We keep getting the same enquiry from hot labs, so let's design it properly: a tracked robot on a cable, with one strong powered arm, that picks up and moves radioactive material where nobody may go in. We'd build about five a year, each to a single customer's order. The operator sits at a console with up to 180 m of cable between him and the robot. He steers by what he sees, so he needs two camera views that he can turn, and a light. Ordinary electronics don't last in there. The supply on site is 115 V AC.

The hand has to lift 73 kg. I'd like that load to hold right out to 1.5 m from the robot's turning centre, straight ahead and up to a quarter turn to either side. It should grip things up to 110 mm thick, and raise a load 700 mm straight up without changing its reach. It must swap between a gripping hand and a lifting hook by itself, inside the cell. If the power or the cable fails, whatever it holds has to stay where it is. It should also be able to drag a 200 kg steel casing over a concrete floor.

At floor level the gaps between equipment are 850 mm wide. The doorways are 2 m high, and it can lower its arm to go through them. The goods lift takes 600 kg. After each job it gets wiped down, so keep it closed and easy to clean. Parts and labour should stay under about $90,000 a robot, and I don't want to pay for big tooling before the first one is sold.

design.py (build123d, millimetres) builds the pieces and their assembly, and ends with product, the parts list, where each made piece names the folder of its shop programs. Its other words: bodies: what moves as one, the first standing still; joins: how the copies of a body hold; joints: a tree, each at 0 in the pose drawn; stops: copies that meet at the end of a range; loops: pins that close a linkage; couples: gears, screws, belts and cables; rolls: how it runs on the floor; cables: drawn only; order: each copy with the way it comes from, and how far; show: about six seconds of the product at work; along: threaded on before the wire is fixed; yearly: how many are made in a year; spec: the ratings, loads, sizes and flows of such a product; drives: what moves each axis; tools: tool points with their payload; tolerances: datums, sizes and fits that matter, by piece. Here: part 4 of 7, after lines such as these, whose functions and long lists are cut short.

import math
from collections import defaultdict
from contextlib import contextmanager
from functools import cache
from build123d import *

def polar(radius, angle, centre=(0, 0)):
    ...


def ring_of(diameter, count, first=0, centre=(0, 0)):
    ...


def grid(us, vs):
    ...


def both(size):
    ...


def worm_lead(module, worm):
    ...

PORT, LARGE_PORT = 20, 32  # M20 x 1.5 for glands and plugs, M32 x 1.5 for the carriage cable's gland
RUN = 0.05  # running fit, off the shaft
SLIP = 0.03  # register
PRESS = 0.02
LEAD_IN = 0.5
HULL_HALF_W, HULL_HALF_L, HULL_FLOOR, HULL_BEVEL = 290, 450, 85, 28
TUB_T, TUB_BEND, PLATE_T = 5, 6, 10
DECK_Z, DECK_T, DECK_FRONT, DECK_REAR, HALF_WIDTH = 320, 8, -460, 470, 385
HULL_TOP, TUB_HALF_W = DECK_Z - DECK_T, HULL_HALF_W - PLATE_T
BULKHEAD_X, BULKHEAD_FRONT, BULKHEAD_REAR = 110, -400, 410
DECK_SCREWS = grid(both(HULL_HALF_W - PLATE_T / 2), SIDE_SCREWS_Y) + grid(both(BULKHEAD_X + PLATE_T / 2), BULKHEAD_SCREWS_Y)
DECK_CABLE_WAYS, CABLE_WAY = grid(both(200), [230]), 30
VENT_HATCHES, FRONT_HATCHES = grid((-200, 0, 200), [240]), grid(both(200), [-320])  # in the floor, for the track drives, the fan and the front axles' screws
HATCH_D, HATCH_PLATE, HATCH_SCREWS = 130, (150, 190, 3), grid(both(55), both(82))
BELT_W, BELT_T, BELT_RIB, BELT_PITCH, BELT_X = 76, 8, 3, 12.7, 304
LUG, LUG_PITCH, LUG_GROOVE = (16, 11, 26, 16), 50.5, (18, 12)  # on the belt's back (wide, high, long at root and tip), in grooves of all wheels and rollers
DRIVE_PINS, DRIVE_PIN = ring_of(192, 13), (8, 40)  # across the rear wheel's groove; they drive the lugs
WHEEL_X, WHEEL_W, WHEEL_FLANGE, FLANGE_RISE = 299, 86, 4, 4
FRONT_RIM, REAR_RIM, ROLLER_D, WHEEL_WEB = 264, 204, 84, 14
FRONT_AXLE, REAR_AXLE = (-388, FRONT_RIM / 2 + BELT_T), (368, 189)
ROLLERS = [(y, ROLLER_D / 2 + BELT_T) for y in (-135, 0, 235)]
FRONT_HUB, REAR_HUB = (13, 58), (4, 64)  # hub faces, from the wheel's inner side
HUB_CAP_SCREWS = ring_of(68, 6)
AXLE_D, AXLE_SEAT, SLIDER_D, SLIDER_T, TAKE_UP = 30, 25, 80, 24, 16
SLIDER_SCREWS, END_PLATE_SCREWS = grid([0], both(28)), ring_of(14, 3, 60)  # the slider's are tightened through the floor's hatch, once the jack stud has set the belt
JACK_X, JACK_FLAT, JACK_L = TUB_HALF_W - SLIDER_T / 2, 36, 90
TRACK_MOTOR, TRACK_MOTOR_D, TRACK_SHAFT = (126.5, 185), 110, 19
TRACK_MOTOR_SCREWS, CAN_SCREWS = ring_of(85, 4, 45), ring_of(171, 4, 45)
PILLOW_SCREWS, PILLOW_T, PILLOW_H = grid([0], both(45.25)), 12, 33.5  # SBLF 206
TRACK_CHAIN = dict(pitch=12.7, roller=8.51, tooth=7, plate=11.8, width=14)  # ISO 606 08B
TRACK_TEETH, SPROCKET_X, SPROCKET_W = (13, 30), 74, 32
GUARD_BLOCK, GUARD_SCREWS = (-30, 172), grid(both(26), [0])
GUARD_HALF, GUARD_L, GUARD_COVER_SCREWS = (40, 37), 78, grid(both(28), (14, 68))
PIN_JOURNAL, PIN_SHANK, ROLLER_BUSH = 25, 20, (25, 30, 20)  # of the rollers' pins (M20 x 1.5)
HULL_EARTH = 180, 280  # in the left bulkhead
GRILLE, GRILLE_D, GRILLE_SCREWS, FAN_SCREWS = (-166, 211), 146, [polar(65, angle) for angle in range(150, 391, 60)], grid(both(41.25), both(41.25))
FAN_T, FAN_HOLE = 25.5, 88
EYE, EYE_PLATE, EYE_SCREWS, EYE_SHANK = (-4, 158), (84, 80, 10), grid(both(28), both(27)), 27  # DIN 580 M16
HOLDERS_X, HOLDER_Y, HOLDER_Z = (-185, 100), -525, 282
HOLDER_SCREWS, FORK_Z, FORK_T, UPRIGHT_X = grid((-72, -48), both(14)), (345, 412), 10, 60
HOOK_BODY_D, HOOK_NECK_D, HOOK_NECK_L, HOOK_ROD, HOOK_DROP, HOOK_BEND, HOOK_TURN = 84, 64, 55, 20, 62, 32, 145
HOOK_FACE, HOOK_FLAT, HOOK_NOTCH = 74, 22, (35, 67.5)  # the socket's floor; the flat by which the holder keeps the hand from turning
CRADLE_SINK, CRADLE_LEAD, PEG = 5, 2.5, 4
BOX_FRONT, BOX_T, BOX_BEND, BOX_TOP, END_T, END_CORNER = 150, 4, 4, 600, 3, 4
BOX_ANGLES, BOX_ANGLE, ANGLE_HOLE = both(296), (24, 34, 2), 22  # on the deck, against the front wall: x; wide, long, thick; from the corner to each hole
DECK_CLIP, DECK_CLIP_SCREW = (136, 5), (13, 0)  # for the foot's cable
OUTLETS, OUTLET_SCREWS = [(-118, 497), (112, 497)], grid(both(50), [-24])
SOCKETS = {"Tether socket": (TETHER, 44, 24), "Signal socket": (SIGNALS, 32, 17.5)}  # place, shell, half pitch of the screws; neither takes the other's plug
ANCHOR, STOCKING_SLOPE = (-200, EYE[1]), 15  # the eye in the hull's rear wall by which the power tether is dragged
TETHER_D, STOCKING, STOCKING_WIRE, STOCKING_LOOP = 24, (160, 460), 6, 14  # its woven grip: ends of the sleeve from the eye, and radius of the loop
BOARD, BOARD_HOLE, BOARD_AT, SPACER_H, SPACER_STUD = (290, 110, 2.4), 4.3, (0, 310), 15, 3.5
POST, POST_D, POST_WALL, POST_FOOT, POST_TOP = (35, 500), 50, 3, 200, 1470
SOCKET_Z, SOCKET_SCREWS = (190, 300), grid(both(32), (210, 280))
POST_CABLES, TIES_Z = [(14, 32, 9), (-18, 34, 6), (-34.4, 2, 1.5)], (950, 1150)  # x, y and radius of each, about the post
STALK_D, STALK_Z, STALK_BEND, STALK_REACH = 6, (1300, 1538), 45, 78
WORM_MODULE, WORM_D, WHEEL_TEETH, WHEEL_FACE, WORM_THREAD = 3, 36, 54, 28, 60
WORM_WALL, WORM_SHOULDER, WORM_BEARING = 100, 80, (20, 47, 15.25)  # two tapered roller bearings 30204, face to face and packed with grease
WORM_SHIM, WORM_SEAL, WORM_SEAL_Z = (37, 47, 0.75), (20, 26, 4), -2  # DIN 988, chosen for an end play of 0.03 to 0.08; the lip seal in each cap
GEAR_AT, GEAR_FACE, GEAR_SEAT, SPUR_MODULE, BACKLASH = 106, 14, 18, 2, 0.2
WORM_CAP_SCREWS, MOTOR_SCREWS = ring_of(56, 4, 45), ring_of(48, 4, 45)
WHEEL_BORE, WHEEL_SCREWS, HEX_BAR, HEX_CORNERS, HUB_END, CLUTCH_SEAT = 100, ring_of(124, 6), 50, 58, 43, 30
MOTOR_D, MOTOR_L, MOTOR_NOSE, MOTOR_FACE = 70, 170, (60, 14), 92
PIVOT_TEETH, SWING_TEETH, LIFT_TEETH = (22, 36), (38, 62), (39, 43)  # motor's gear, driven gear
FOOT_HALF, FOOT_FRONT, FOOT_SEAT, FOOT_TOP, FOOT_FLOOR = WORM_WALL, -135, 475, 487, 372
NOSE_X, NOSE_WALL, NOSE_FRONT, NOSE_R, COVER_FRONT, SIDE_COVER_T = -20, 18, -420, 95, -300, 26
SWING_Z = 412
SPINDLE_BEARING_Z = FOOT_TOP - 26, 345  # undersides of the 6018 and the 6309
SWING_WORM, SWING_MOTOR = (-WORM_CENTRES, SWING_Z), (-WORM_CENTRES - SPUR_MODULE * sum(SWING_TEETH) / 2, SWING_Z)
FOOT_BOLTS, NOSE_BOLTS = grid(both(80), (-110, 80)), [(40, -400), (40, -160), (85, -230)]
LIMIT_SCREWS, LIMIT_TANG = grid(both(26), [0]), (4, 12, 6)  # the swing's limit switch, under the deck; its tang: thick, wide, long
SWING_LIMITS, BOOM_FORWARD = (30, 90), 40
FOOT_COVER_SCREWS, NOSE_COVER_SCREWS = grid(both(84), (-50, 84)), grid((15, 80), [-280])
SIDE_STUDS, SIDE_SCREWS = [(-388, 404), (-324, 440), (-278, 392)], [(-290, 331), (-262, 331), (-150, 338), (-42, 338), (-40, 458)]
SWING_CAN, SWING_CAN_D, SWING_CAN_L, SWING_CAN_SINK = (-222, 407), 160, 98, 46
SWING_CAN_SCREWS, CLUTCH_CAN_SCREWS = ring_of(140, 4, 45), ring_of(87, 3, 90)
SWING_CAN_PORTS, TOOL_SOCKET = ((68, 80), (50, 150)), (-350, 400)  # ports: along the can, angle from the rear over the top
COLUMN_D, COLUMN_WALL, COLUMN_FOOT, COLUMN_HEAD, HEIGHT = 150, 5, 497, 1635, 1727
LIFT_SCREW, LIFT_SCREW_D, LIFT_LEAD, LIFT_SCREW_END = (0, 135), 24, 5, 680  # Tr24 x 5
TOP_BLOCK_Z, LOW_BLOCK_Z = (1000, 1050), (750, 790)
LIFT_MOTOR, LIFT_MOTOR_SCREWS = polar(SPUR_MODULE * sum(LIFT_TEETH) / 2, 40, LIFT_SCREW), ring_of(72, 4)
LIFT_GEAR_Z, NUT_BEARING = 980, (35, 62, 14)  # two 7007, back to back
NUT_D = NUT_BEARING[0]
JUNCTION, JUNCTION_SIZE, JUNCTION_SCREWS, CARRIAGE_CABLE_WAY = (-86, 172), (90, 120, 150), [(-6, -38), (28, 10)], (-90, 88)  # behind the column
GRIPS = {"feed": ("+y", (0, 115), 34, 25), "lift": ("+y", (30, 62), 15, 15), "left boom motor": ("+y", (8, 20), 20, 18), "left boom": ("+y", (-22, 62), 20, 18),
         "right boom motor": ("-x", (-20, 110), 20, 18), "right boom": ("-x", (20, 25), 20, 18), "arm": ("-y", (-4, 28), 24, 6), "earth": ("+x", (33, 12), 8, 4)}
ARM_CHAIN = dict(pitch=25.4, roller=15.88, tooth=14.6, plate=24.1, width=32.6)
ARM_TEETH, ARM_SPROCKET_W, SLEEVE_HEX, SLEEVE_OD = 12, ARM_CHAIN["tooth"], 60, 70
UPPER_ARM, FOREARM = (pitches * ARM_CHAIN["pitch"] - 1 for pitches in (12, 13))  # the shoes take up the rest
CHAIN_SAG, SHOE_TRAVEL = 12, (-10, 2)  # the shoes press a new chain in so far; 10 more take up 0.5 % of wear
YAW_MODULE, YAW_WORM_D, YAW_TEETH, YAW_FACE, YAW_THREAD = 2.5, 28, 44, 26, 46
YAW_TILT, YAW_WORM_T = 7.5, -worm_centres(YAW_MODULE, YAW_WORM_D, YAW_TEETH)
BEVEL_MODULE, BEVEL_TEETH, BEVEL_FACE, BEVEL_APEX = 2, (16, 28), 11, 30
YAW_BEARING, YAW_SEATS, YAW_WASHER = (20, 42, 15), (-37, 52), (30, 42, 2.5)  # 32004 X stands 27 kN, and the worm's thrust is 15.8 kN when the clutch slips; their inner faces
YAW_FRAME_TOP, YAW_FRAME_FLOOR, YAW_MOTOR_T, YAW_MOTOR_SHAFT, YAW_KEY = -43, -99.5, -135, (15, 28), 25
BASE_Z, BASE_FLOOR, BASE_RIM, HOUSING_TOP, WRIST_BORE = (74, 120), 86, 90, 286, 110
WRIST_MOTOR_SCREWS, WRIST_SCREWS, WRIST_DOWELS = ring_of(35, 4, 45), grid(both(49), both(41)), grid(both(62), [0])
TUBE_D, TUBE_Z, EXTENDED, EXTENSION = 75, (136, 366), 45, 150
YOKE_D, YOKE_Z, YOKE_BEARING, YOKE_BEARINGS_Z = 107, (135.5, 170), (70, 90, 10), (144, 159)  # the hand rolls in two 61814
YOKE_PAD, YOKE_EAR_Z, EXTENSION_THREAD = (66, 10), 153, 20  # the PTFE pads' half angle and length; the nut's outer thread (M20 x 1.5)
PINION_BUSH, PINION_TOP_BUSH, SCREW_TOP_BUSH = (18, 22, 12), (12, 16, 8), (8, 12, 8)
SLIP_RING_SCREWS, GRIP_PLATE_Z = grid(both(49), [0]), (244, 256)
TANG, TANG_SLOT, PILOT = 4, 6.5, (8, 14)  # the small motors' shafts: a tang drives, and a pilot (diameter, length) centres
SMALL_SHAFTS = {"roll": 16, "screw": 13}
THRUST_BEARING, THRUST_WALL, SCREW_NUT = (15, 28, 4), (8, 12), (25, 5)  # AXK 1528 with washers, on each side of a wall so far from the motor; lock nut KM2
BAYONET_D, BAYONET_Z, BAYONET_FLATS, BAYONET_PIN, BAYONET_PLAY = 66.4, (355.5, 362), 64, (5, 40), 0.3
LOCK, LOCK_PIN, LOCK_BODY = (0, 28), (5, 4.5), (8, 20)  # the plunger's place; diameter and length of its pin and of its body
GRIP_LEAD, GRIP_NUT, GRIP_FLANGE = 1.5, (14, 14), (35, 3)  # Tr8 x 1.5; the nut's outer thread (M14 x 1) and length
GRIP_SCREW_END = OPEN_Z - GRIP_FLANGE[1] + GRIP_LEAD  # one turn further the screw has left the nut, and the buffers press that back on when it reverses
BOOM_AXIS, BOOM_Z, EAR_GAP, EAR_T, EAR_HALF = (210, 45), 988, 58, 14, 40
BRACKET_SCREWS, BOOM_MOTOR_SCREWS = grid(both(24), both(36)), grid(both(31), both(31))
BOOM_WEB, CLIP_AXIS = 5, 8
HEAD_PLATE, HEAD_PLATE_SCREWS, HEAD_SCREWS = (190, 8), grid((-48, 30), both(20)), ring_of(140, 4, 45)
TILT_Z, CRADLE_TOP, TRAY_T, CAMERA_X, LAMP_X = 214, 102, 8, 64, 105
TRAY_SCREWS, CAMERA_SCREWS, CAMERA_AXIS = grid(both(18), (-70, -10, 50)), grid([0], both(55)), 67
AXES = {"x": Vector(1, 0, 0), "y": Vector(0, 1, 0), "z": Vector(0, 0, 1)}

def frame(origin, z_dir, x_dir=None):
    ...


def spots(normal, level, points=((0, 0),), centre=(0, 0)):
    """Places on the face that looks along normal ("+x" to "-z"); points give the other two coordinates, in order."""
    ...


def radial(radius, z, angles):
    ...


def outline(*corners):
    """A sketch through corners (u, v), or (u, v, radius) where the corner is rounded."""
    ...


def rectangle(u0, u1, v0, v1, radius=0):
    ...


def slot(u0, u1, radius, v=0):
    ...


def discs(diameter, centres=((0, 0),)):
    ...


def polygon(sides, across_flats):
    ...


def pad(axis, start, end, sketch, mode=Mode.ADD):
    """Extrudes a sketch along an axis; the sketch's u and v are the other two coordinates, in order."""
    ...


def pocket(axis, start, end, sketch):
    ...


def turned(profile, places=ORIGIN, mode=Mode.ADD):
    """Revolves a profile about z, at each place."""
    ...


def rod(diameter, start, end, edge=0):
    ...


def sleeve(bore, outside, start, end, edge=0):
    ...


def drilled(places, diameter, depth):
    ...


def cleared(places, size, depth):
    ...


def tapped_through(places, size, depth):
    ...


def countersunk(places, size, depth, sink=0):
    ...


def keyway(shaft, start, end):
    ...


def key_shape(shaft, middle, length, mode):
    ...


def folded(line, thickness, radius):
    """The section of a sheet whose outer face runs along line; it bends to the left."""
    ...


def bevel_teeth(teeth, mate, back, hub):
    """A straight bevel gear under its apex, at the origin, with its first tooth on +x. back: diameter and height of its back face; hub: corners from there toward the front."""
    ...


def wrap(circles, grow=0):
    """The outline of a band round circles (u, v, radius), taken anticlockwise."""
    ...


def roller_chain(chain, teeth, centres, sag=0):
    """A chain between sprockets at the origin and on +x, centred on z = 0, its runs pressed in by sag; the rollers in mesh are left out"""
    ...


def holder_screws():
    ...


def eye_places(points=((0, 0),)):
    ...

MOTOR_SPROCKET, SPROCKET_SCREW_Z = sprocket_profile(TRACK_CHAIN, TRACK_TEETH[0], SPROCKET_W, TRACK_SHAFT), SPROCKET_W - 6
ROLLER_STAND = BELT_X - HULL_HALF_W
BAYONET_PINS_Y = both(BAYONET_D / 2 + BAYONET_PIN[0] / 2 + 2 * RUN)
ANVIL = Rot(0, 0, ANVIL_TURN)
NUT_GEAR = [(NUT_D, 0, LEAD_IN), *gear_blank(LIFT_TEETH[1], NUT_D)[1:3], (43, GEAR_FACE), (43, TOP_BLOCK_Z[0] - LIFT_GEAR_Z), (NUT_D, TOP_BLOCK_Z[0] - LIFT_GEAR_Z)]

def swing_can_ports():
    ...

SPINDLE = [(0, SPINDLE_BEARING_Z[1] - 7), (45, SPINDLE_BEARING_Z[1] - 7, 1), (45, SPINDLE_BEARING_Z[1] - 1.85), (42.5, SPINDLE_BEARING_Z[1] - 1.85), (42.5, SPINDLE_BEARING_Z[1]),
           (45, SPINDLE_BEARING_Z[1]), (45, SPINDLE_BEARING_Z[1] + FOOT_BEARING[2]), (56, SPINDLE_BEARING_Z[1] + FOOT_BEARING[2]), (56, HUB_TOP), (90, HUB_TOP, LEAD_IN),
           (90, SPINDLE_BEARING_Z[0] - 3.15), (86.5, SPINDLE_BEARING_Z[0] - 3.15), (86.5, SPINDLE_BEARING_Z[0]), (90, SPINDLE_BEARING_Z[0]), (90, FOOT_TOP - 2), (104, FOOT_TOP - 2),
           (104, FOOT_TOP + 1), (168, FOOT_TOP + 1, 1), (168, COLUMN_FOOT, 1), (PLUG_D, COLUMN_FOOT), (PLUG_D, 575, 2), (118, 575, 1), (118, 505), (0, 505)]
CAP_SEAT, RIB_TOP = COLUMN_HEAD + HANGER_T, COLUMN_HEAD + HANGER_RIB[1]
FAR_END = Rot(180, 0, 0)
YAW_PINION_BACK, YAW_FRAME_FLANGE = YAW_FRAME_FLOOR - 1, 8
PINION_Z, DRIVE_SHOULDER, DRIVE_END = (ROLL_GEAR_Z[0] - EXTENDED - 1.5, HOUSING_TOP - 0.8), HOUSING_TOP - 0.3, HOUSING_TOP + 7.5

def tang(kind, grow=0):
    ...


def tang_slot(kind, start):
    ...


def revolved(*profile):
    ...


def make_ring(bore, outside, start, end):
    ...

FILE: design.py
@cache
def make_track_belt():
    wheels = [(*FRONT_AXLE, FRONT_RIM / 2), (*ROLLERS[-1], ROLLER_D / 2), (*REAR_AXLE, REAR_RIM / 2)]
    back = wrap(wheels, BELT_T - BELT_RIB).face().outer_wire()
    count, corners = round(back.length / BELT_PITCH), []
    for k in range(count):
        for part, rise in ((0, 0), (0.1, BELT_RIB), (0.55, BELT_RIB), (0.65, 0)):
            point, way = back.position_at((k + part) / count), back.tangent_at((k + part) / count)
            out = Vector(way.Y, -way.X)
            point += out * math.copysign(rise, out.dot(point - Vector(0, FRONT_AXLE[1])))
            corners.append((point.X, point.Y))
    (wide, high, root, tip), inside = LUG, wrap(wheels).face().outer_wire()
    cords, lugs = round(wrap(wheels, 2.5).face().outer_wire().length / LUG_PITCH), []
    for k in range(cords):
        point, way = inside.position_at(k / cords), inside.tangent_at(k / cords)
        inward = Vector(-way.Y, way.X) * math.copysign(1, Vector(-way.Y, way.X).dot(Vector(0, FRONT_AXLE[1]) - point))
        if math.dist((point.X, point.Y), REAR_AXLE) > REAR_RIM / 2 + root / 2:  # those in mesh with the rear wheel's pins are left out
            lugs.append(outline(*[tuple(point + way * u + inward * v)[:2] for u, v in ((-root / 2, -1), (root / 2, -1), (tip / 2, high), (-tip / 2, high))]))
    with BuildPart() as belt:
        with BuildSketch(Plane.YZ):
            Polygon(*corners, align=None)
            add(wrap(wheels), mode=Mode.SUBTRACT)
        extrude(amount=BELT_W, dir=AXES["x"])
        pad("x", (BELT_W - wide) / 2, (BELT_W + wide) / 2, Sketch([lug.face() for lug in lugs]))
    return belt.part


@cache
def make_chain(kind):
    with BuildPart() as chain:
        if kind == "track":
            roller_chain(TRACK_CHAIN, TRACK_TEETH, math.dist(TRACK_MOTOR, REAR_AXLE))
        else:
            roller_chain(ARM_CHAIN, (ARM_TEETH, ARM_TEETH), {"upper arm": UPPER_ARM, "forearm": FOREARM}[kind], CHAIN_SAG)
    return chain.part


# Gear motors: the face is z = 0 and the shaft points to +z. body: (diameter, down to) steps; screws: places, size, depth
PLANETARY = [MOTOR_NOSE, (MOTOR_D, 78), (MOTOR_D - 3, 84), (MOTOR_D, MOTOR_L)]
MOTORS = {
    "track": dict(body=[(105, 100), (TRACK_MOTOR_D, 205), (96, 235)], pilot=(60, 4), shaft=TRACK_SHAFT, screws=(TRACK_MOTOR_SCREWS, 8, 16)),
    "pivot": dict(body=PLANETARY, shaft=GEAR_SEAT, screws=(MOTOR_SCREWS, 5, 10)),
    "yaw": dict(body=PLANETARY, shaft=YAW_MOTOR_SHAFT[0], screws=(MOTOR_SCREWS, 5, 10)),
    "lift": dict(body=[(95, 70), (92, 74), (95, 246)], shaft=GEAR_SEAT, screws=(LIFT_MOTOR_SCREWS, 6, 12)),
    "roll": dict(body=[(42, 48), (36, 108), (40, 136)], shaft=SMALL_SHAFTS["roll"], screws=(WRIST_MOTOR_SCREWS, 4, 9)),
    "extension": dict(body=[(42, 48), (36, 108)], shaft=SMALL_SHAFTS["screw"], screws=(WRIST_MOTOR_SCREWS, 4, 9)),
    "grip": dict(body=[(42, 36), (40, 84)], shaft=SMALL_SHAFTS["screw"], screws=(WRIST_MOTOR_SCREWS, 4, 9)),
    "boom": dict(body=[(70, 113)], shaft=20),
}


@cache
def make_motor(kind):
    motor, above = MOTORS[kind], 0
    with BuildPart() as case:
        for diameter, down in motor["body"]:
            turned(rod(diameter, -down, -above))
            above = down
        if "pilot" in motor:
            turned(rod(motor["pilot"][0], 0, motor["pilot"][1]))
        if "screws" in motor:
            drilled(spots("+z", 0, motor["screws"][0]), *motor["screws"][1:])
        else:
            pad("z", -6, 0, rectangle(*both(38), *both(38), 6))
            cleared(spots("+z", 0, BOOM_MOTOR_SCREWS), 5, 6)
            turned(rod(7, 0, 12, 1), spots("-z", -above, ring_of(58, 4)))  # the tie rods' nuts
        drilled(spots("+z", 10), motor["shaft"] + 0.1, 30)
    return case.part


@cache
def make_motor_shaft(kind):
    diameter, gear_end = MOTORS[kind]["shaft"], GEAR_AT + GEAR_FACE - MOTOR_FACE
    length = {"track": BULKHEAD_X + PLATE_T - SPROCKET_X, "pivot": gear_end, "yaw": YAW_MOTOR_SHAFT[1], "lift": TOP_BLOCK_Z[1] - LIFT_GEAR_Z, "boom": 2 * (EAR_GAP + EAR_T)}.get(kind, 0)
    with BuildPart() as shaft:
        turned(rod(diameter + PRESS * (kind in ("track", "pivot", "lift")), -19.9, length))
        if kind == "boom":
            drilled(spots("+y", diameter / 2, [(0, length / 2)]), 8, diameter)
        elif length:
            key = {"track": 28, "yaw": 25}.get(kind, 12)
            key_shape(diameter, length - 1 - key / 2, key, Mode.ADD)
        else:
            pad("z", 0, TANG_SLOT - 0.5, tang("roll" if kind == "roll" else "screw"))
            turned(rod(PILOT[0], 0, PILOT[1], LEAD_IN))
    return shaft.part


@cache
def make_bevel_gear():
    back, front, bore = BEVEL_APEX - YAW_SEATS[1], BEVEL_APEX - YAW_THREAD / 2, YAW_BEARING[0]
    with BuildPart() as gear:
        bevel_teeth(*BEVEL_TEETH[::-1], (28, back), [(bore, back), (bore, front), (30, front)])
        keyway(YAW_BEARING[0], back, front)
    return gear.part


@cache
def make_bevel_pinion():
    (shaft, length), back, end = YAW_MOTOR_SHAFT, YAW_PINION_BACK + 0.1 - YAW_WORM_T, YAW_MOTOR_T + 1 - YAW_WORM_T
    with BuildPart() as pinion:
        bevel_teeth(*BEVEL_TEETH, (27, back), [(0, back)])
        turned(sleeve(shaft + SLIP, ROLLER_BUSH[0] - RUN, end, end + length))
        turned(rod(ROLLER_BUSH[0] - RUN, end + length, back))
        keyway(shaft, end, end + length)
    return pinion.part


@cache
def make_limit_switch():
    with BuildPart() as case:
        pad("z", -70, 0, rectangle(*both(35), *both(35), 6))
        turned(rod(19, 0, 25, 2), spots("+y", 35, [(0, -35)]))
        drilled(spots("+z", 0), LIMIT_TANG[1] + 0.1, 20)
        drilled(spots("+z", 0, LIMIT_SCREWS), 5, 10)
    return case.part


@cache
def make_limit_switch_shaft():
    (thick, wide, long), end = LIMIT_TANG, SPINDLE[0][1] - HULL_TOP
    with BuildPart() as shaft:
        turned(rod(wide, -19.9, end - 0.5))
        pad("z", end - 0.5, end + long, discs(wide) & rectangle(*both(wide), *both(thick / 2)))
    return shaft.part


@cache
def make_slip_clutch():
    with BuildPart() as clutch:
        turned([(GEAR_SEAT, 0), (CLUTCH_SEAT + 2 * PRESS, 0), (CLUTCH_SEAT + 2 * PRESS, GEAR_FACE), (66, GEAR_FACE), (66, 40), (50, 40), (50, 58), (GEAR_SEAT, 58)])
        keyway(GEAR_SEAT, 0, 58)
    return clutch.part


@cache
def make_pillow_housing():
    with BuildPart() as housing:
        pad("z", 0, PILLOW_T, wrap([(*PILLOW_SCREWS[0], 11.25), (0, 0, 40)]) + wrap([(0, 0, 40), (*PILLOW_SCREWS[1], 11.25)]))
        turned(rod(69, PILLOW_T, 21))
        drilled(spots("+z", 21), 40.1, 21)
        drilled(spots("+z", PILLOW_T, PILLOW_SCREWS), 11.5, PILLOW_T)
    return housing.part


@cache
def make_fan():
    with BuildPart() as fan:
        pad("z", 0, FAN_T, rectangle(*both(46), *both(46), 5) - (discs(FAN_HOLE - 2) - discs(36)))
        for k in range(7):
            pad("z", 6, 19, Rot(0, 0, k * 360 / 7) * outline((15, -5), (44.5, 2), (44.5, 6), (15, 0)))
        cleared(spots("+z", FAN_T, FAN_SCREWS), 4, FAN_T)
    return fan.part


EYE_RING, EYE_HEIGHT = (24.5, 7), 31.5


@cache
def make_eye_bolt():
    with BuildPart() as eye:
        turned([(0, -EYE_SHANK), (16, -EYE_SHANK, 1), (16, 0), (35, 0), (35, 5), (22, 13), (0, 13)])
        with Locations(Pos(0, 0, EYE_HEIGHT) * Rot(0, 90, 0)):
            Torus(*EYE_RING)
    return eye.part


@cache
def make_outlet():
    with BuildPart() as outlet:
        pad("z", 0, 4, rectangle(*both(59), *both(34), 3))
        turned([(0, -36), (44, -36), (44, 4), (64, 4), (64, 13, 2), (0, 13)])
        pad("z", 4, 15, rectangle(-52, -30, *both(16), 2))
        pad("z", 4, 12, rectangle(30, 42, *both(8), 2))
        cleared(spots("+z", 4, OUTLET_SCREWS), 4, 4)
    return outlet.part


@cache
def make_socket(name):
    _, shell, pitch = SOCKETS[name]
    with BuildPart() as socket:
        pad("z", 0, 4, rectangle(*both(pitch + 6), *both(pitch + 6), 5))
        turned([(0, -25), (shell, -25), (shell, 4), (shell + 6, 4), (shell + 6, 34, 1), (shell - 4, 34), (shell - 4, 16), (0, 16)])
        cleared(spots("+z", 4, grid(both(pitch), both(pitch))), 4, 4)
    return socket.part


STOCKING_AXIS = (TETHER_D + STOCKING_WIRE) / 2 + 0.5


@cache
def make_stocking():
    loop = EYE_RING[0] - EYE_RING[1] - STOCKING_WIRE / 2 + STOCKING_LOOP
    with BuildPart() as grip:
        with Locations(Pos(0, 0, loop) * Rot(90, 0, 0)):
            Torus(STOCKING_LOOP, STOCKING_WIRE / 2)
        turned(rod(STOCKING_WIRE - 1, loop + STOCKING_LOOP, STOCKING[0] + 20))
        turned(sleeve(TETHER_D + 0.2, TETHER_D + 4, *STOCKING), [Pos(0, STOCKING_AXIS, 0)])
    return grip.part


STEM = (PORT, -9), (PORT, 0)
FITTINGS = {
    "gland": ((13, -9), *STEM, (38, 0), (38, 6, 1), (27, 6), (27, 30, 4), (13, 30)),
    "large gland": ((19, -10), (LARGE_PORT, -10), (LARGE_PORT, 0), (42, 0), (42, 7, 1), (37, 7), (37, 34, 5), (19, 34)),
    "fuse holder": ((0, -9), *STEM, (34, 0), (34, 5), (28, 5), (28, 16, 2), (0, 16)),
    "blank": ((0, -9), *STEM, (27, 0), (27, 3, 1), (0, 3)),
    "breather": ((0, -9), *STEM, (26, 0), (26, 1), (54, 1), (54, 5, 2), (0, 5)),
    "socket": ((0, -9), *STEM, (72, 0), (72, 14, 2), (64, 14), (64, 22), (72, 22), (72, 34, 2), (62, 34), (62, 50, 4), (0, 50)),
}


def make_fitting(kind):
    return revolved(*FITTINGS[kind])


GROMMET = (22, -3), (36, -3, 2), (36, 0), (CABLE_WAY, 0), (CABLE_WAY, BOX_T), (CABLE_WAY + 2, BOX_T), (CABLE_WAY - 2, BOX_T + 4), (22, BOX_T + 4)
ELBOW_PLUG = 21, 44  # height of the outlet, and its reach along +x


@cache
def make_elbow_plug():
    with BuildPart() as plug:
        turned([(0, -9), *STEM, (34, 0), (34, 12, 1), (27, 12), (27, ELBOW_PLUG[0] + 14, 5), (0, ELBOW_PLUG[0] + 14)])
        turned([(0, 0), (22, 0), (22, 24), (27, 24), (27, ELBOW_PLUG[1], 3), (0, ELBOW_PLUG[1])], [frame((0, 0, ELBOW_PLUG[0]), (1, 0, 0))])
    return plug.part


@cache
def make_spacer():
    with BuildPart() as spacer:
        pad("z", 0, SPACER_H, polygon(6, 7))
        turned(rod(4, -SPACER_STUD, 0))
        drilled(spots("+z", SPACER_H), 4, 9)
    return spacer.part


def grip_place(name):
    face, place = GRIPS[name][:2]
    return spots(face, JUNCTION_SIZE["xy".index(face[1])] / 2 * (1 if face[0] == "+" else -1), [place])[0]


@cache
def make_junction_box():
    with BuildPart() as box:
        pad("z", 0, JUNCTION_SIZE[2], rectangle(*both(JUNCTION_SIZE[0] / 2), *both(JUNCTION_SIZE[1] / 2), 5))
        for name, (_, _, diameter, length) in GRIPS.items():
            turned([(0, 0), (diameter, 0), (diameter, length, 1), (0, length)], [grip_place(name)])
        drilled(spots("-z", 0, JUNCTION_SCREWS), 6, 11)
    return box.part


@cache
def make_post_tie():
    bundle = [(0, 0, POST_D / 2), *POST_CABLES]
    with BuildPart() as tie:
        pad("z", *both(3.8), wrap(bundle, 1.5) - wrap(bundle))
    return tie.part


@cache
def make_cable_clip():
    with BuildPart() as clip:
        pad("z", 0, 2, rectangle(*both(13), *both(13), 2))
        pad("x", *both(6), rectangle(*both(7), 2, CLIP_AXIS + 7, 2) - discs(10.2, [(0, CLIP_AXIS)]))
    return clip.part


@cache
def make_deck_clip():
    with BuildPart() as clip:
        pad("y", *both(6), discs(2 * CLIP_AXIS, [(0, CLIP_AXIS)]) + rectangle(-4, DECK_CLIP_SCREW[0] + 7, 0, 2) - discs(10.2, [(0, CLIP_AXIS)]))
        cleared(spots("+z", 2, [DECK_CLIP_SCREW]), 5, 2)
    return clip.part


ANGLE_SCREWS = spots("+z", BOX_ANGLE[2], [(0, -ANGLE_HOLE)]) + spots("-y", -BOX_ANGLE[2], [(0, ANGLE_HOLE)])


@cache
def make_box_angle():
    wide, long, thick = BOX_ANGLE
    with BuildPart() as angle:
        pad("x", *both(wide / 2), folded([(-long, 0), (0, 0), (0, long)], thick, thick))
        cleared(ANGLE_SCREWS, 5, thick)
    return angle.part


MICROPHONE_SCREW = spots("+y", 15, [(-6, 0)])


@cache
def make_microphone():
    with BuildPart() as box:
        pad("y", -15, 15, rectangle(-12, 32, -32, 7, 4))
        drilled(spots("-x", -12), STALK_D + 0.1, 12)
        tapped_through(MICROPHONE_SCREW, 4, 15)
        drilled(spots("-y", -15, grid([-6], (-25, 0))), 5, 2)
    return box.part


LIFT_SCREW_PROFILE = (*rod(LIFT_SCREW_D, LIFT_SCREW_END, COLUMN_HEAD)[:3], (16, COLUMN_HEAD), (16, RIB_TOP + 19, 1), (0, RIB_TOP + 19))
NUT_CLIP = TOP_BLOCK_Z[1] - LIFT_GEAR_Z
LIFT_NUT = ((LIFT_SCREW_D + 0.1, -9), (52, -9), (52, 0), (NUT_D + 2 * PRESS, 0), (NUT_D + 2 * PRESS, NUT_GEAR[-1][1]), (NUT_D, NUT_GEAR[-1][1]), (NUT_D, NUT_CLIP),
            (33, NUT_CLIP), (33, NUT_CLIP + 1.6), (NUT_D, NUT_CLIP + 1.6), (NUT_D, NUT_CLIP + 5.5, LEAD_IN), (LIFT_SCREW_D + 0.1, NUT_CLIP + 5.5))

SCREW_NUT_Z = THRUST_WALL[1] + THRUST_BEARING[2]  # from the motor's face
SCREW_FOOT_L = SCREW_NUT_Z + SCREW_NUT[1]
EXTENSION_NUT_Z = BASE_Z[0] + SCREW_FOOT_L + EXTENDED, HOUSING_TOP + EXTENDED - EXTENSION  # its ends stop the stroke
EXTENSION_NUT = ((12.1, EXTENSION_NUT_Z[0]), (18, EXTENSION_NUT_Z[0]), (18, YOKE_EAR_Z), (EXTENSION_THREAD, YOKE_EAR_Z, 0.8), (EXTENSION_THREAD, YOKE_Z[1]), (23, YOKE_Z[1]),
                 (23, EXTENSION_NUT_Z[1]), (12.1, EXTENSION_NUT_Z[1]))  # a hanging load bears on its head
GRIP_NUT_PROFILE = (8.1, -GRIP_FLANGE[1], LEAD_IN), (GRIP_FLANGE[0], -GRIP_FLANGE[1]), (GRIP_FLANGE[0], 0), (GRIP_NUT[0], 0), (*GRIP_NUT, LEAD_IN), (8.1, GRIP_NUT[1])


def lead_screw(face, diameter, *end):
    """With a collar, a seat for the thrust bearings and a thread for their lock nut, over a motor's face."""
    seat, collar = THRUST_BEARING[0], face + THRUST_WALL[0] - THRUST_BEARING[2]
    with BuildPart() as screw:
        turned([(0, face + 1), (26, face + 1), (26, collar), (seat, collar), (seat, face + SCREW_FOOT_L, LEAD_IN), (diameter, face + SCREW_FOOT_L), *end, (0, end[-1][1])])
        tang_slot("screw", face + 1)
    return screw.part


@cache
def make_extension_screw():
    return lead_screw(BASE_Z[0], 12, (12, DRIVE_SHOULDER), (SCREW_TOP_BUSH[0] - RUN, DRIVE_SHOULDER), (SCREW_TOP_BUSH[0] - RUN, DRIVE_END, LEAD_IN))


@cache
def make_grip_screw():
    return lead_screw(GRIP_PLATE_Z[0], 8, (8, GRIP_SCREW_END, 1))


def make_bush(size):
    return make_ring(size[0], size[1] + 2 * PRESS, 0, size[2])


@cache
def make_yoke_pad():
    with BuildPart() as strip:
        pad("z", 0, YOKE_PAD[1], (discs(WRIST_BORE - 0.2) - discs(YOKE_D + 0.1)) & outline((0, 0), polar(200, -YOKE_PAD[0]), polar(200, YOKE_PAD[0])))
    return strip.part


@cache
def make_slip_ring_stator():
    with BuildPart() as stator:
        pad("z", -3, 0, slot(*both(SLIP_RING_SCREWS[1][0]), 4.2))
        turned(rod(30, -3, 19))
        countersunk(spots("-z", -3, SLIP_RING_SCREWS), 3, 3)
    return stator.part


@cache
def make_head_base():
    with BuildPart() as base:
        turned([(0, 0), (176, 0), (176, 70, 3), (60.1, 70), (60.1, 50), (0, 50)])
        drilled(spots("-z", 0, HEAD_SCREWS), 6, 10)
    return base.part


@cache
def make_head_stops():
    with BuildPart() as stops:
        turned(sleeve(176, 190, 0, 3))
        for angle in (30, 130, 210, 335):
            pad("z", 3, 52, Rot(0, 0, angle) * rectangle(88, 100, -17, 17, 4))
    return stops.part


HEAD_HALF = 126


@cache
def make_head_body():
    with BuildPart() as body:
        pad("x", *both(HEAD_HALF), outline((-80, 70.1, 8), (100, 70.1, 8), (100, TILT_Z + 73, 90), (-80, TILT_Z + 73, 80)))
        turned(rod(60, 50.1, 71))
        pad("x", *both(HEAD_HALF + 10), discs(30, [(0, TILT_Z)]))
        turned([(0, 0), (28, 0), (28, 3), (22, 3), (22, 10, 1), (16, 10), (16, 4), (0, 4)], spots("-y", -80, [(-30, 160)]))  # a spare socket
    return body.part


@cache
def make_head_cradle():
    with BuildPart() as cradle:
        pad("x", *both(HEAD_HALF + 10), outline((-92, CRADLE_TOP), (-84, -42, 70), (66, -42, 60), (66, CRADLE_TOP)))
        pocket("x", *both(HEAD_HALF + 0.1), rectangle(-100, 100, -50, CRADLE_TOP - 8))
        pocket("x", *both(HEAD_HALF + 10.1), discs(30.1))
        for normal, sign in (("+x", 1), ("-x", -1)):
            turned([(0, 0.2), (31, 0.2), (31, 0), (46, 0), (42, 7), (16, 7), (16, 15, 2), (0, 15)], spots(normal, sign * (HEAD_HALF + 10)))
            pad("x", sign * (HEAD_HALF + 10), sign * (HEAD_HALF + 12), slot(-22, 22, 8, 62))
        drilled(spots("+z", CRADLE_TOP, TRAY_SCREWS), 6, 8)
    return cradle.part


CAMERA_ENDS = -90, 196
ALONG_CAMERA = frame((0, 0, CAMERA_AXIS), (0, 1, 0))


def camera_foot():
    pad("z", 0, 24, rectangle(*both(22), -80, 64, 3))
    drilled(spots("-z", 0, CAMERA_SCREWS), 6, 10)


@cache
def make_camera():
    with BuildPart() as camera:
        turned([(0, CAMERA_ENDS[0]), (124, CAMERA_ENDS[0]), (124, CAMERA_ENDS[1], 8), (0, CAMERA_ENDS[1])], [ALONG_CAMERA])
        pad("y", CAMERA_ENDS[0] - 6, 100, rectangle(*both(42), CAMERA_AXIS + 63, CAMERA_AXIS + 134, 3))
        turned([(0, 0), (30, 0), (30, 8), (24, 8), (24, 26, 3), (0, 26)], spots("+y", 100, [(0, CAMERA_AXIS + 108)]))
        for y in (-62, 86):
            pad("y", y - 9, y + 9, rectangle(*both(44), CAMERA_AXIS + 40, CAMERA_AXIS + 68))
        turned(rod(7, -1, 2, 0.7), [ALONG_CAMERA * spot for z in (CAMERA_ENDS[0] + 10, CAMERA_ENDS[1] - 14) for spot in radial(62, z, range(45, 360, 90))])  # the case's screws
        camera_foot()
    return camera.part


LENSES = list(zip(spots("+z", 22, ring_of(70, 3, 90)), (88, 56, 66)))  # place, length
LENS_CAP = (0, 0), (50, 0), (50, -6), (53, -6), (53, 2, 1), (0, 2)

@cache
def make_lens_turret():
    with BuildPart() as turret:
        turned([(0, 0), (122, 0), (122, 10), (112, 10), (112, 22, 2), (0, 22)])
        turned(rod(7, -1, 3, 0.7), spots("+z", 22, ring_of(92, 3, 30)))
        for place, reach in LENSES:
            turned([(0, 0), (40, 0), (40, 8), (52, 8), (52, 22, 1), (45, 22), (45, 27), (53, 27), (53, 42, 1), (46, 42), (46, reach - 8), (50, reach - 8),
                    (50, reach), (42, reach), (38, reach - 8), (0, reach - 6)], [place])
    return turret.part


CAMERA_PLUG = (0, -30, 76), 70  # the elbow, behind the camera's rear face, and its reach downward


@cache
def make_camera_plugs():
    with BuildPart() as plugs:
        turned(sleeve(20, 96, 0, 1.5))
        turned([(0, 0), (40, 0), (40, 22), (34, 22), (34, CAMERA_PLUG[0][2] + 16, 6), (0, CAMERA_PLUG[0][2] + 16)], [Pos(*CAMERA_PLUG[0][:2])])
        turned([(0, 0), (28, 0), (28, 26), (36, 26), (36, 46), (24, 46), (24, 52), (11, 52), (11, CAMERA_PLUG[1]), (0, CAMERA_PLUG[1])], [frame(CAMERA_PLUG[0], (0, -1, 0))])
        turned(rod(17, 0, 30, 2), spots("+z", 0, [(22, 12), (-8, 32)]))
    return plugs.part


@cache
def make_lamp():
    with BuildPart() as lamp:
        turned([(0, 64), (72, 64), (92, 54), (126, -94), (132, -96), (132, -120), (122, -126), (80, -137), (0, -142)], [ALONG_CAMERA])
        camera_foot()
    return lamp.part


# ---------------------------------------------------------------- places, in the order of assembly

places, bodies = defaultdict(list), defaultdict(list, hull=[])
order, joins, joints, couples, drives, loops, stops, cables, screw_sizes = [], [], [], [], [], [], [], [], {}
open_groups = [order]
UP, DOWN = (0, 0, 1), (0, 0, -1)
SCREW_NAMES = {"ISO4762": "Cap screw", "ISO10642": "Countersunk screw", "ISO7380": "Button screw", "ISO4026": "Set screw"}
CAP, SUNK, BUTTON, GRUB = SCREW_NAMES


def point(place, *local):
    return [round(v, 4) for v in (place * Pos(*local)).position] if local else [round(v, 4) for v in place.position]


def way_of(place, local=UP):
    return [round(v, 6) for v in (place * Pos(*local)).position - place.position]


def copy_of(name, body, place):
    places[name].append(place)
    bodies[body].append(copy := f"{name}-{len(places[name])}")
    return copy


def step(copies, way, travel, **how):
    open_groups[-1].append({"put": copies, **({} if "in_place" in how or "path" in how else {"from": way, "travel": travel}), **how})


def put(name, body, place, travel=80, way=UP, **how):
    """One copy, which comes from way (in its own coordinates). Joins are given as kind=the other copy."""
    copy = copy_of(name, body, place)
    for kind in [k for k in how if k in ("press", "weld", "snap", "rests", "clamp", "tie", "glue", "linked")]:
        others = how.pop(kind)
        joins.extend([copy, other, kind] for other in ([others] if isinstance(others, str) else others))
    step([copy], way_of(place, way), travel, **how)
    return copy


def put_unit(parts, travel=80, way=UP):
    """The parts (name, body, place) of one bought unit go in together."""
    copies = [copy_of(*part) for part in parts]
    step(copies, way_of(parts[0][2], way), travel)
    return copies


def screws(standard, size, length, body, where, on=Location(), sink=0, aside=None, clear=0):
    """aside: the move that brings them to their holes, where they can't come straight, clear beyond their own length."""
    name = f"{SCREW_NAMES[standard]} M{size}x{length}"
    screw_sizes[name], by_way = (standard, size, length), defaultdict(list)
    for spot in where:
        by_way[tuple(way_of(on * spot))].append(copy_of(name, body, on * spot * Pos(0, 0, -sink)))
    for way, copies in by_way.items():
        travel = length + sink + clear + 3
        step(copies, list(way), travel, **({"path": [[v * travel for v in way], list(aside)]} if aside else {}))


def bearing(name, place, outer, inner, travel=60, way=UP):
    """outer, inner: (body, the copy that seats that ring). "press" also stands for the k6 and H7 seats that are drawn at size"""
    rings = put_unit([(f"{name} outer ring", outer[0], place), (f"{name} inner ring", inner[0], place)], travel, way)
    joins.extend([ring, seat, "press"] for ring, (_, seat) in zip(rings, (outer, inner)) if seat)
    return rings


@contextmanager
def group(name, way=None, travel=None, **path):
    """What is put within is built aside, and then comes from way, or along a path."""
    open_groups.append([])
    yield
    steps = open_groups.pop()
    open_groups[-1] += [{"group": name, "steps": steps}, {"put": ["@" + name], **(path or {"from": list(way), "travel": travel})}]


def joint(name, on, moves, place, kind="hinge", span=None, **more):
    joints.append({"name": name, "type": kind, "on": on, "moves": moves, "at": point(place), "axis": way_of(place), **({"range": list(span)} if span else {}), **more})


def couple(follows, drive, between, ratio=None, **more):
    couples.append({"follows": follows, "drive": drive, "between": between, **({"ratio": ratio} if ratio else {}), **more})


def drive(name, by, rated, peak, speed, **more):
    drives.append({"joint": name, "by": by, "rated": rated, "peak": peak, "speed": speed, **more})


def bearing_to(place, other):
    """The direction in which other lies, in degrees about place's z."""
    seen = (place.inverse() * other).position
    return math.degrees(math.atan2(seen.Y, seen.X))


def same_way(a, b):
    return math.copysign(1, Vector(way_of(a)).dot(Vector(way_of(b))) + 1e-3)


def in_mesh(gear, teeth, mate, mate_teeth):
    """The mate's place, turned until its teeth fall into the gear's gaps; bevel gears are given behind their apex, and look toward it."""
    phase = 0.5 - same_way(gear, mate) * bearing_to(gear, mate) * teeth / 360
    return mate * Rot(0, 0, bearing_to(mate, gear) - phase % 1 * 360 / mate_teeth)


def worm_hand(wheel, worm):
    """1 where the wheel's rim, turning forward, moves along the worm's +z."""
    return math.copysign(1, Vector(way_of(wheel)).cross(worm.position - wheel.position).dot(Vector(way_of(worm))))


def worm_in_mesh(wheel, teeth, worm):
    return worm * Rot(0, 0, bearing_to(worm, wheel) + worm_hand(wheel, worm) * (bearing_to(wheel, worm) * teeth % 360))


def across(side, x, centre, heading=(0, 1, 0)):
    """A place on a cross axis, z outward on that side."""
    return frame((side * x, *centre), (side, 0, 0), heading)


def up_by(place, z):
    return place * Pos(0, 0, z)


SIDES = {1: "left", -1: "right"}  # as the robot sees them
HOME = Location()

# Hull
tub = put("Hull tub", "hull", HOME)
for spot in eye_places(EYE_SCREWS) + holder_screws():
    put("Weld nut M8", "hull", up_by(spot, -TUB_T) * FAR_END, 20, weld=tub)
for side in SIDES:
    put("Bulkhead", "hull", Pos(side * (BULKHEAD_X + PLATE_T / 2) - PLATE_T / 2, 0, 0), 260, weld=tub)
for side in SIDES:
    put("Hull side", "hull", Pos(side * (HULL_HALF_W - PLATE_T / 2) - PLATE_T / 2, 0, 0), 40, (side, 0, 0), weld=tub)
at_hull_earth = spots("+x", BULKHEAD_X + PLATE_T, [HULL_EARTH])[0]
put("Earth terminal", "hull", at_hull_earth, path=[[10, 0, 0], [0, 0, 60]])
screws(BUTTON, 4, 8, "hull", spots("+z", 1), at_hull_earth, aside=(0, 0, 60))

# Tracks
for side, hand in SIDES.items():
    out, rear, front, motor = (side, 0, 0), f"{hand} rear axle", f"{hand} front wheel", f"{hand} track motor"
    at_motor = across(side, BULKHEAD_X + PLATE_T, TRACK_MOTOR) * FAR_END
    at_shaft = at_motor * Rot(0, 0, 90 + 90 * side)  # the sprocket's set screw is uppermost
    track_motor = put_unit([("Track motor", "hull", at_motor), ("Track motor shaft", motor, at_shaft)], 260, DOWN)
    screws(CAP, 8, 25, "hull", spots("+z", PLATE_T, TRACK_MOTOR_SCREWS), at_motor)
    at_sprocket = up_by(at_shaft, BULKHEAD_X + PLATE_T - SPROCKET_X - SPROCKET_W)
    small = put("Motor sprocket", motor, at_sprocket, 40, press=track_motor[1])
    screws(GRUB, 5, 10, motor, radial(TRACK_SHAFT / 2 + 10, SPROCKET_SCREW_Z, [90]), at_sprocket, clear=140)
    rings = []
    for at_pillow in (across(side, BULKHEAD_X + PLATE_T, REAR_AXLE), across(side, TUB_HALF_W, REAR_AXLE) * FAR_END):
        rings.append(put_unit([("Axle bearing housing", "hull", at_pillow), ("Axle bearing inner ring", rear, at_pillow)], 250, (0, same_way(at_pillow, across(1, 0, REAR_AXLE)), 0))[1])
        for spot in spots("+z", PILLOW_T, PILLOW_SCREWS):
            put("Washer M10", "hull", at_pillow * spot, path=[way_of(at_pillow, (0, 0, 30)), [0, 0, 250]])
        screws(CAP, 10, 25, "hull", spots("+z", PILLOW_T + 2, PILLOW_SCREWS), at_pillow, aside=(0, 0, 250), clear=22)
    at_axle = across(side, 0, REAR_AXLE)
    axle = put("Rear axle", rear, at_axle, 320, press=rings)  # the rings are locked by set screws of their own
    large = put("Axle sprocket", rear, up_by(at_axle, SPROCKET_X), 40, DOWN, press=axle)
    with group(f"{hand} rear wheel", out, 100):
        wheel = put("Rear wheel", rear, up_by(at_axle, WHEEL_X), press=axle)
        for spot in spots("-z", WHEEL_X + (WHEEL_W + DRIVE_PIN[1]) / 2, DRIVE_PINS):
            put("Dowel 8x40", rear, at_axle * spot, 70, press=wheel)
    put("End washer", rear, up_by(at_axle, SPROCKET_X) * FAR_END, 10)
    screws(CAP, 8, 20, rear, spots("-z", SPROCKET_X - 3), at_axle)
    put("Axle end plate", rear, up_by(at_axle, WHEEL_X + REAR_HUB[1]), 30)
    screws(CAP, 5, 16, rear, spots("+z", WHEEL_X + REAR_HUB[1] + 4, END_PLATE_SCREWS), at_axle)
    heading = (0, REAR_AXLE[0] - TRACK_MOTOR[0], REAR_AXLE[1] - TRACK_MOTOR[1])
    chain = put("Track chain", "hull", across(side, SPROCKET_X + SPROCKET_W / 2, TRACK_MOTOR, heading), in_place="wound")
    at_can, at_guard = (across(side, HULL_HALF_W, centre, (0, side, 0)) for centre in (TRACK_MOTOR, GUARD_BLOCK))
    put("Track motor can", "hull", at_can, 100)
    screws(CAP, 6, 20, "hull", spots("-z", -PLATE_T, CAN_SCREWS), at_can, aside=(0, 0, 250))
    put("Guard block", "hull", at_guard, 100)
    screws(CAP, 10, 30, "hull", spots("-z", -PLATE_T, GUARD_SCREWS), at_guard)
    put("Guard cover", "hull", at_guard * Pos(0, GUARD_HALF[1], 0), 10, (0, 1, 0))
    screws(BUTTON, 4, 10, "hull", spots("+y", GUARD_HALF[1] + 3, GUARD_COVER_SCREWS), at_guard)

    at_stub, at_wheel = across(side, TUB_HALF_W, FRONT_AXLE), across(side, WHEEL_X, FRONT_AXLE)
    stub = put("Front axle", "hull", at_stub, path=[[-side * 85, 0, 0], [0, 0, 250]])
    put("Axle clamp", "hull", up_by(at_stub, PLATE_T), 80)
    screws(CAP, 10, 45, "hull", spots("-z", -SLIDER_T, SLIDER_SCREWS), at_stub, aside=(0, 0, 250))
    put("Jack stud", "hull", spots("-y", FRONT_AXLE[0] - JACK_FLAT - JACK_L + 16, [(side * JACK_X, FRONT_AXLE[1])])[0], 100)
    put("Nut M12", "hull", spots("-y", -HULL_HALF_L, [(side * JACK_X, FRONT_AXLE[1])])[0], 60)
    with group(front, out, 110):
        idler = put("Front wheel", front, at_wheel)
        bearing("Bearing 6205", up_by(at_wheel, FRONT_HUB[0]), (front, idler), ("hull", stub), 40, DOWN)
        put("Bearing spacer", "hull", up_by(at_wheel, FRONT_HUB[0] + 15), 70)
        bearing("Bearing 6205", up_by(at_wheel, FRONT_HUB[1] - 15), (front, idler), ("hull", stub), 50)
    put("End washer", "hull", up_by(at_wheel, FRONT_HUB[1]), 35)
    screws(BUTTON, 8, 20, "hull", spots("+z", FRONT_HUB[1] + 3), at_wheel)
    put("Hub cap", front, up_by(at_wheel, FRONT_HUB[1]), 35)
    screws(SUNK, 5, 12, front, spots("+z", FRONT_HUB[1] + 5, HUB_CAP_SCREWS), at_wheel)
    rollers = []
    for k, centre in enumerate(ROLLERS):
        name, at_pin = f"{hand} roller {k + 1}", across(side, HULL_HALF_W, centre)
        with group(name, out, 130):
            rollers.append((name, put("Roller", name, up_by(at_pin, ROLLER_STAND))))
            put("Roller bush", name, up_by(at_pin, ROLLER_STAND), 30, DOWN, press=rollers[-1][1])
            put("Roller bush", name, up_by(at_pin, ROLLER_STAND + BELT_W - 5 - ROLLER_BUSH[2]), 30, press=rollers[-1][1])
            put("Roller pin", "hull", at_pin, 130)
            put("Roller spacer", "hull", at_pin, 50, DOWN)
        put("Nut M20", "hull", up_by(at_pin, -PLATE_T) * FAR_END, 28)
        joint(name, "hull", name, across(1, side * BELT_X, centre))
    belt = put("Track belt", "hull", Pos(side * (BELT_X + BELT_W / 2) - BELT_W / 2, 0, 0), in_place="wound")  # it goes on from the side, with the front axle slid back
    joint(f"{hand} track", "hull", rear, across(1, side * WHEEL_X, REAR_AXLE))
    joint(motor, "hull", motor, across(1, side * BULKHEAD_X, TRACK_MOTOR))
    joint(front, "hull", front, across(1, side * WHEEL_X, FRONT_AXLE))
    couple(motor, f"{hand} track", [small, large], belt=chain)
    for name, copy in [(front, idler), *rollers]:
        couple(name, f"{hand} track", [copy, wheel], belt=belt)
    drive(f"{hand} track", track_motor, 150, 300, 85, brake=True)

# Front wall and post socket
at_grille = spots("-y", -HULL_HALF_L, [GRILLE])[0]
put("Fan", "hull", spots("+y", TUB_T - HULL_HALF_L, [GRILLE])[0], 200, (0, -1, 0))
screws(CAP, 4, 30, "hull", spots("+y", TUB_T + FAN_T - HULL_HALF_L, FAN_SCREWS, GRILLE))
put("Filter pad", "hull", up_by(at_grille, -TUB_T), 20)
put("Grille", "hull", at_grille, 20)
screws(BUTTON, 5, 8, "hull", spots("+z", 2, GRILLE_SCREWS), at_grille)
for at_eye in eye_places():
    put("Eye plate", "hull", at_eye, 20)
    screws(CAP, 8, 25, "hull", spots("+z", EYE_PLATE[2], EYE_SCREWS), at_eye)
    eye = put("Eye bolt", "hull", up_by(at_eye, EYE_PLATE[2]), 40)
at_stocking = frame(point(at_eye, 0, 0, EYE_PLATE[2] + EYE_HEIGHT), (0, *polar(1, -STOCKING_SLOPE)), (-1, 0, 0))
put("Tether grip", "hull", at_stocking, in_place="threaded", linked=eye)
at_post = Pos(*POST, 0)
put("Post socket", "hull", at_post, 40, (0, 1, 0))
screws(CAP, 8, 20, "hull", spots("-y", HULL_HALF_L - TUB_T, SOCKET_SCREWS, (POST[0], 0)))

# Deck, with the foot bolted to it from below
with group("deck", UP, 60):
    put("Deck", "hull", HOME)
    put_unit([("Swing limit switch", "hull", Pos(0, 0, HULL_TOP)), ("Swing limit switch shaft", "column", Pos(0, 0, HULL_TOP))], 40, DOWN)
    screws(SUNK, 5, 16, "hull", spots("+z", DECK_Z, LIMIT_SCREWS))
    foot, nose = put("Foot", "hull", HOME, 20), put("Foot nose", "hull", HOME, 180)
    screws(CAP, 12, 30, "hull", spots("-z", HULL_TOP, FOOT_BOLTS + NOSE_BOLTS))
screws(SUNK, 6, 20, "hull", spots("+z", DECK_Z, DECK_SCREWS))
for hatch in VENT_HATCHES + FRONT_HATCHES:
    at_hatch = spots("-z", HULL_FLOOR, [hatch])[0]
    put("Belly cover" if hatch in FRONT_HATCHES else "Belly vent", "hull", at_hatch, path=[[0, 0, -10], [0, math.copysign(320, hatch[1]), 0]])
    screws(BUTTON, 5, 8, "hull", spots("+z", HATCH_PLATE[2], HATCH_SCREWS), at_hatch)


def wheel_on_hub(body, place, hub=True):
    if hub:
        put("Wheel hub", body, place, 120, DOWN)
        screws(GRUB, 8, 16, body, radial(HEX_BAR / 2 + 16, 35, [90]), place)
    wheel = put("Worm wheel", body, place, 150, DOWN)
    screws(CAP, 8, 30, body, spots("-z", -WHEEL_FACE / 2, WHEEL_SCREWS), place, 9)
    return wheel


def worm_drive(name, body, housing, wheel, at_wheel, at_worm, follows, ratio=1):
    """Screws the worm in from its plain end, and fits its bearings, shims, caps and key."""
    worm, at = f"{name} worm", worm_in_mesh(at_wheel, WHEEL_TEETH, at_worm)
    copy = put("Worm", worm, at, 240, DOWN, lead=worm_lead(WORM_MODULE, WORM_D), at=point(at))
    for which, end in (("gear", at_worm), ("plain", at_worm * FAR_END)):
        bearing("Bearing 30204", up_by(end, WORM_SHOULDER), (body, housing), (worm, copy), 50)
        put("Worm shim", body, up_by(end, WORM_SHOULDER + WORM_BEARING[2]), 30)
        with group(f"{worm} cap, {which} end", way_of(end), 30):
            cap = put("Worm cap", body, up_by(end, WORM_WALL))
            put("Worm seal", body, up_by(end, WORM_WALL + WORM_SEAL_Z), 10, DOWN, press=cap)
        screws(SUNK, 5, 16, body, spots("+z", WORM_WALL + 5, WORM_CAP_SCREWS), end)
    put("Key 6x6x12", worm, up_by(at, GEAR_AT + GEAR_FACE / 2), 6, (1, 0, 0))
    joint(worm, body, worm, at_worm)
    couple(worm, follows, [copy, wheel], -worm_hand(at_wheel, at_worm) * WHEEL_TEETH * ratio)
    return copy, up_by(at, GEAR_AT)


def pivot_motor(name, body, at_face, at_gear, teeth, path):
    """The gear motor beside a worm; gives its copies, and the place of its pinion."""
    at_pinion = in_mesh(at_gear, teeth[1], up_by(at_face, GEAR_AT - MOTOR_FACE), teeth[0])
    copies = put_unit([("Pivot motor", body, at_face), ("Pivot motor shaft", f"{name} motor", up_by(at_pinion, MOTOR_FACE - GEAR_AT))], *path)
    screws(CAP, 5, 16, body, spots("+z", WORM_WALL - MOTOR_FACE, MOTOR_SCREWS), at_face)
    joint(f"{name} motor", body, f"{name} motor", at_face)
    return copies, at_pinion


# Swing
at_swing_wheel = Pos(0, 0, SWING_Z)
with group("spindle", UP, 170):
    spindle = put("Spindle", "column", HOME)
    foot_cover = put("Foot cover", "hull", HOME, 160, DOWN)
    bearing("Bearing 6018", Pos(0, 0, SPINDLE_BEARING_Z[0]), ("hull", foot_cover), ("column", spindle), 150, DOWN)
    put("Circlip 90", "column", Pos(0, 0, SPINDLE_BEARING_Z[0]), 130, DOWN, snap=spindle)
    swing_wheel = wheel_on_hub("column", at_swing_wheel)
    bearing("Bearing 6309", Pos(0, 0, SPINDLE_BEARING_Z[1]), ("hull", foot), ("column", spindle), 35, DOWN)  # its outer ring is a sliding fit, and the circlip keeps the bearing on
    put("Circlip 45", "column", Pos(0, 0, SPINDLE_BEARING_Z[1]), 20, DOWN, snap=spindle)
screws(SUNK, 8, 25, "hull", spots("+z", FOOT_TOP, FOOT_COVER_SCREWS + NOSE_COVER_SCREWS))
joint("swing", "hull", "column", Pos(0, 0, SWING_Z), span=both(SWING_LIMITS[1]))
worm, at_gear = worm_drive("swing", "hull", foot, swing_wheel, at_swing_wheel, across(1, 0, SWING_WORM), "swing")
gear = put("Swing gear", "swing worm", at_gear, 25, press=worm)
motor, at_pinion = pivot_motor("swing", "hull", across(1, MOTOR_FACE, SWING_MOTOR), at_gear, SWING_TEETH, (200, DOWN))
with group("slip clutch", (1, 0, 0), 25):
    clutch = put("Slip clutch", "swing motor", at_pinion, press=motor[1])
    pinion = put("Swing pinion", "swing motor", at_pinion, 20, DOWN, press=clutch)
couple("swing motor", "swing worm", [pinion, gear], -SWING_TEETH[1] / SWING_TEETH[0])
drive("swing", motor, 790, 1050, 6)  # 30 N m x 62/38 x 0.97 x 54 x 0.31 for the worm; the clutch slips at the peak
with group("swing gear cover", (1, 0, 0), 80):
    put("Swing gear cover", "hull", Pos(FOOT_HALF, 0, 0))
    put("Clutch can", "hull", across(1, FOOT_HALF + SIDE_COVER_T, SWING_MOTOR), 20)
    screws(SUNK, 5, 16, "hull", spots("-x", FOOT_HALF + SIDE_COVER_T - 5, CLUTCH_CAN_SCREWS, SWING_MOTOR))
screws(SUNK, 6, 35, "hull", spots("+x", FOOT_HALF + SIDE_COVER_T, SIDE_SCREWS))
for at_stud in spots("+x", FOOT_HALF + SIDE_COVER_T, SIDE_STUDS):
    put("Cover washer", "hull", at_stud, 10)
    screws(BUTTON, 8, 40, "hull", spots("+z", 2), at_stud)
at_can = across(-1, -NOSE_X, SWING_CAN)
put("Swing motor can", "hull", at_can, 100)
screws(CAP, 6, 60, "hull", spots("+z", SWING_CAN_L, SWING_CAN_SCREWS), at_can, SWING_CAN_SINK)
at_swing_plug = at_can * swing_can_ports()[0] * Rot(0, 0, 205)
put("Elbow plug", "hull", at_swing_plug, 15)
put("Breather", "hull", at_can * swing_can_ports()[1], 15)
put("Tool socket", "hull", across(-1, -NOSE_X, TOOL_SOCKET), 15)

# Tool holders and the spare hook hand. To change hands, the arm opens one fully, so that the grip screw leaves its nut, and at creep speed
# sets it down in its holder, whose peg pushes the plunger back; the wrist rolls a quarter turn and draws out.
for x, forks, peg, tip in zip(HOLDERS_X, (("Holder rest", "Holder cradle"), ("Holder seat", "Holder guide")), (10, 16), (FORK_Z[1] + FORK_T, FORK_Z[0] + FORK_T + HOOK_FACE)):
    at_holder = Pos(x, HOLDER_Y, 0)
    with group(f"tool holder at {x}", (0, -1, 0), 40):
        plate = put("Holder pad", "hull", spots("-y", -HULL_HALF_L, [(x, HOLDER_Z)])[0])
        block = put("Holder block", "hull", at_holder * Pos(0, 0, HOLDER_Z), 20, (0, -1, 0), weld=plate)
        upright = put("Holder upright", "hull", at_holder * Pos(UPRIGHT_X, 0, 0), 20, weld=block)
        seat, fork = (put(name, "hull", at_holder * Pos(0, 0, z), 20, (-1, 0, 0), weld=upright) for name, z in zip(forks, FORK_Z))
        put(f"Dowel {PEG}x{peg}", "hull", at_holder * Pos(*LOCK, tip - peg), 20, press=fork)
screws(CAP, 8, 25, "hull", holder_screws(), sink=-PLATE_T)


def bayonet_pins(body, place, z, seat):
    for y in BAYONET_PINS_Y:
        put("Dowel 5x40", body, place * spots("+x", -BAYONET_PIN[1] / 2, [(y, z)])[0], 60, press=seat)


at_hook = Pos(HOLDERS_X[1], HOLDER_Y, FORK_Z[0] + FORK_T)
at_anvil = up_by(at_hook * ANVIL, -HOOK_NECK_L)
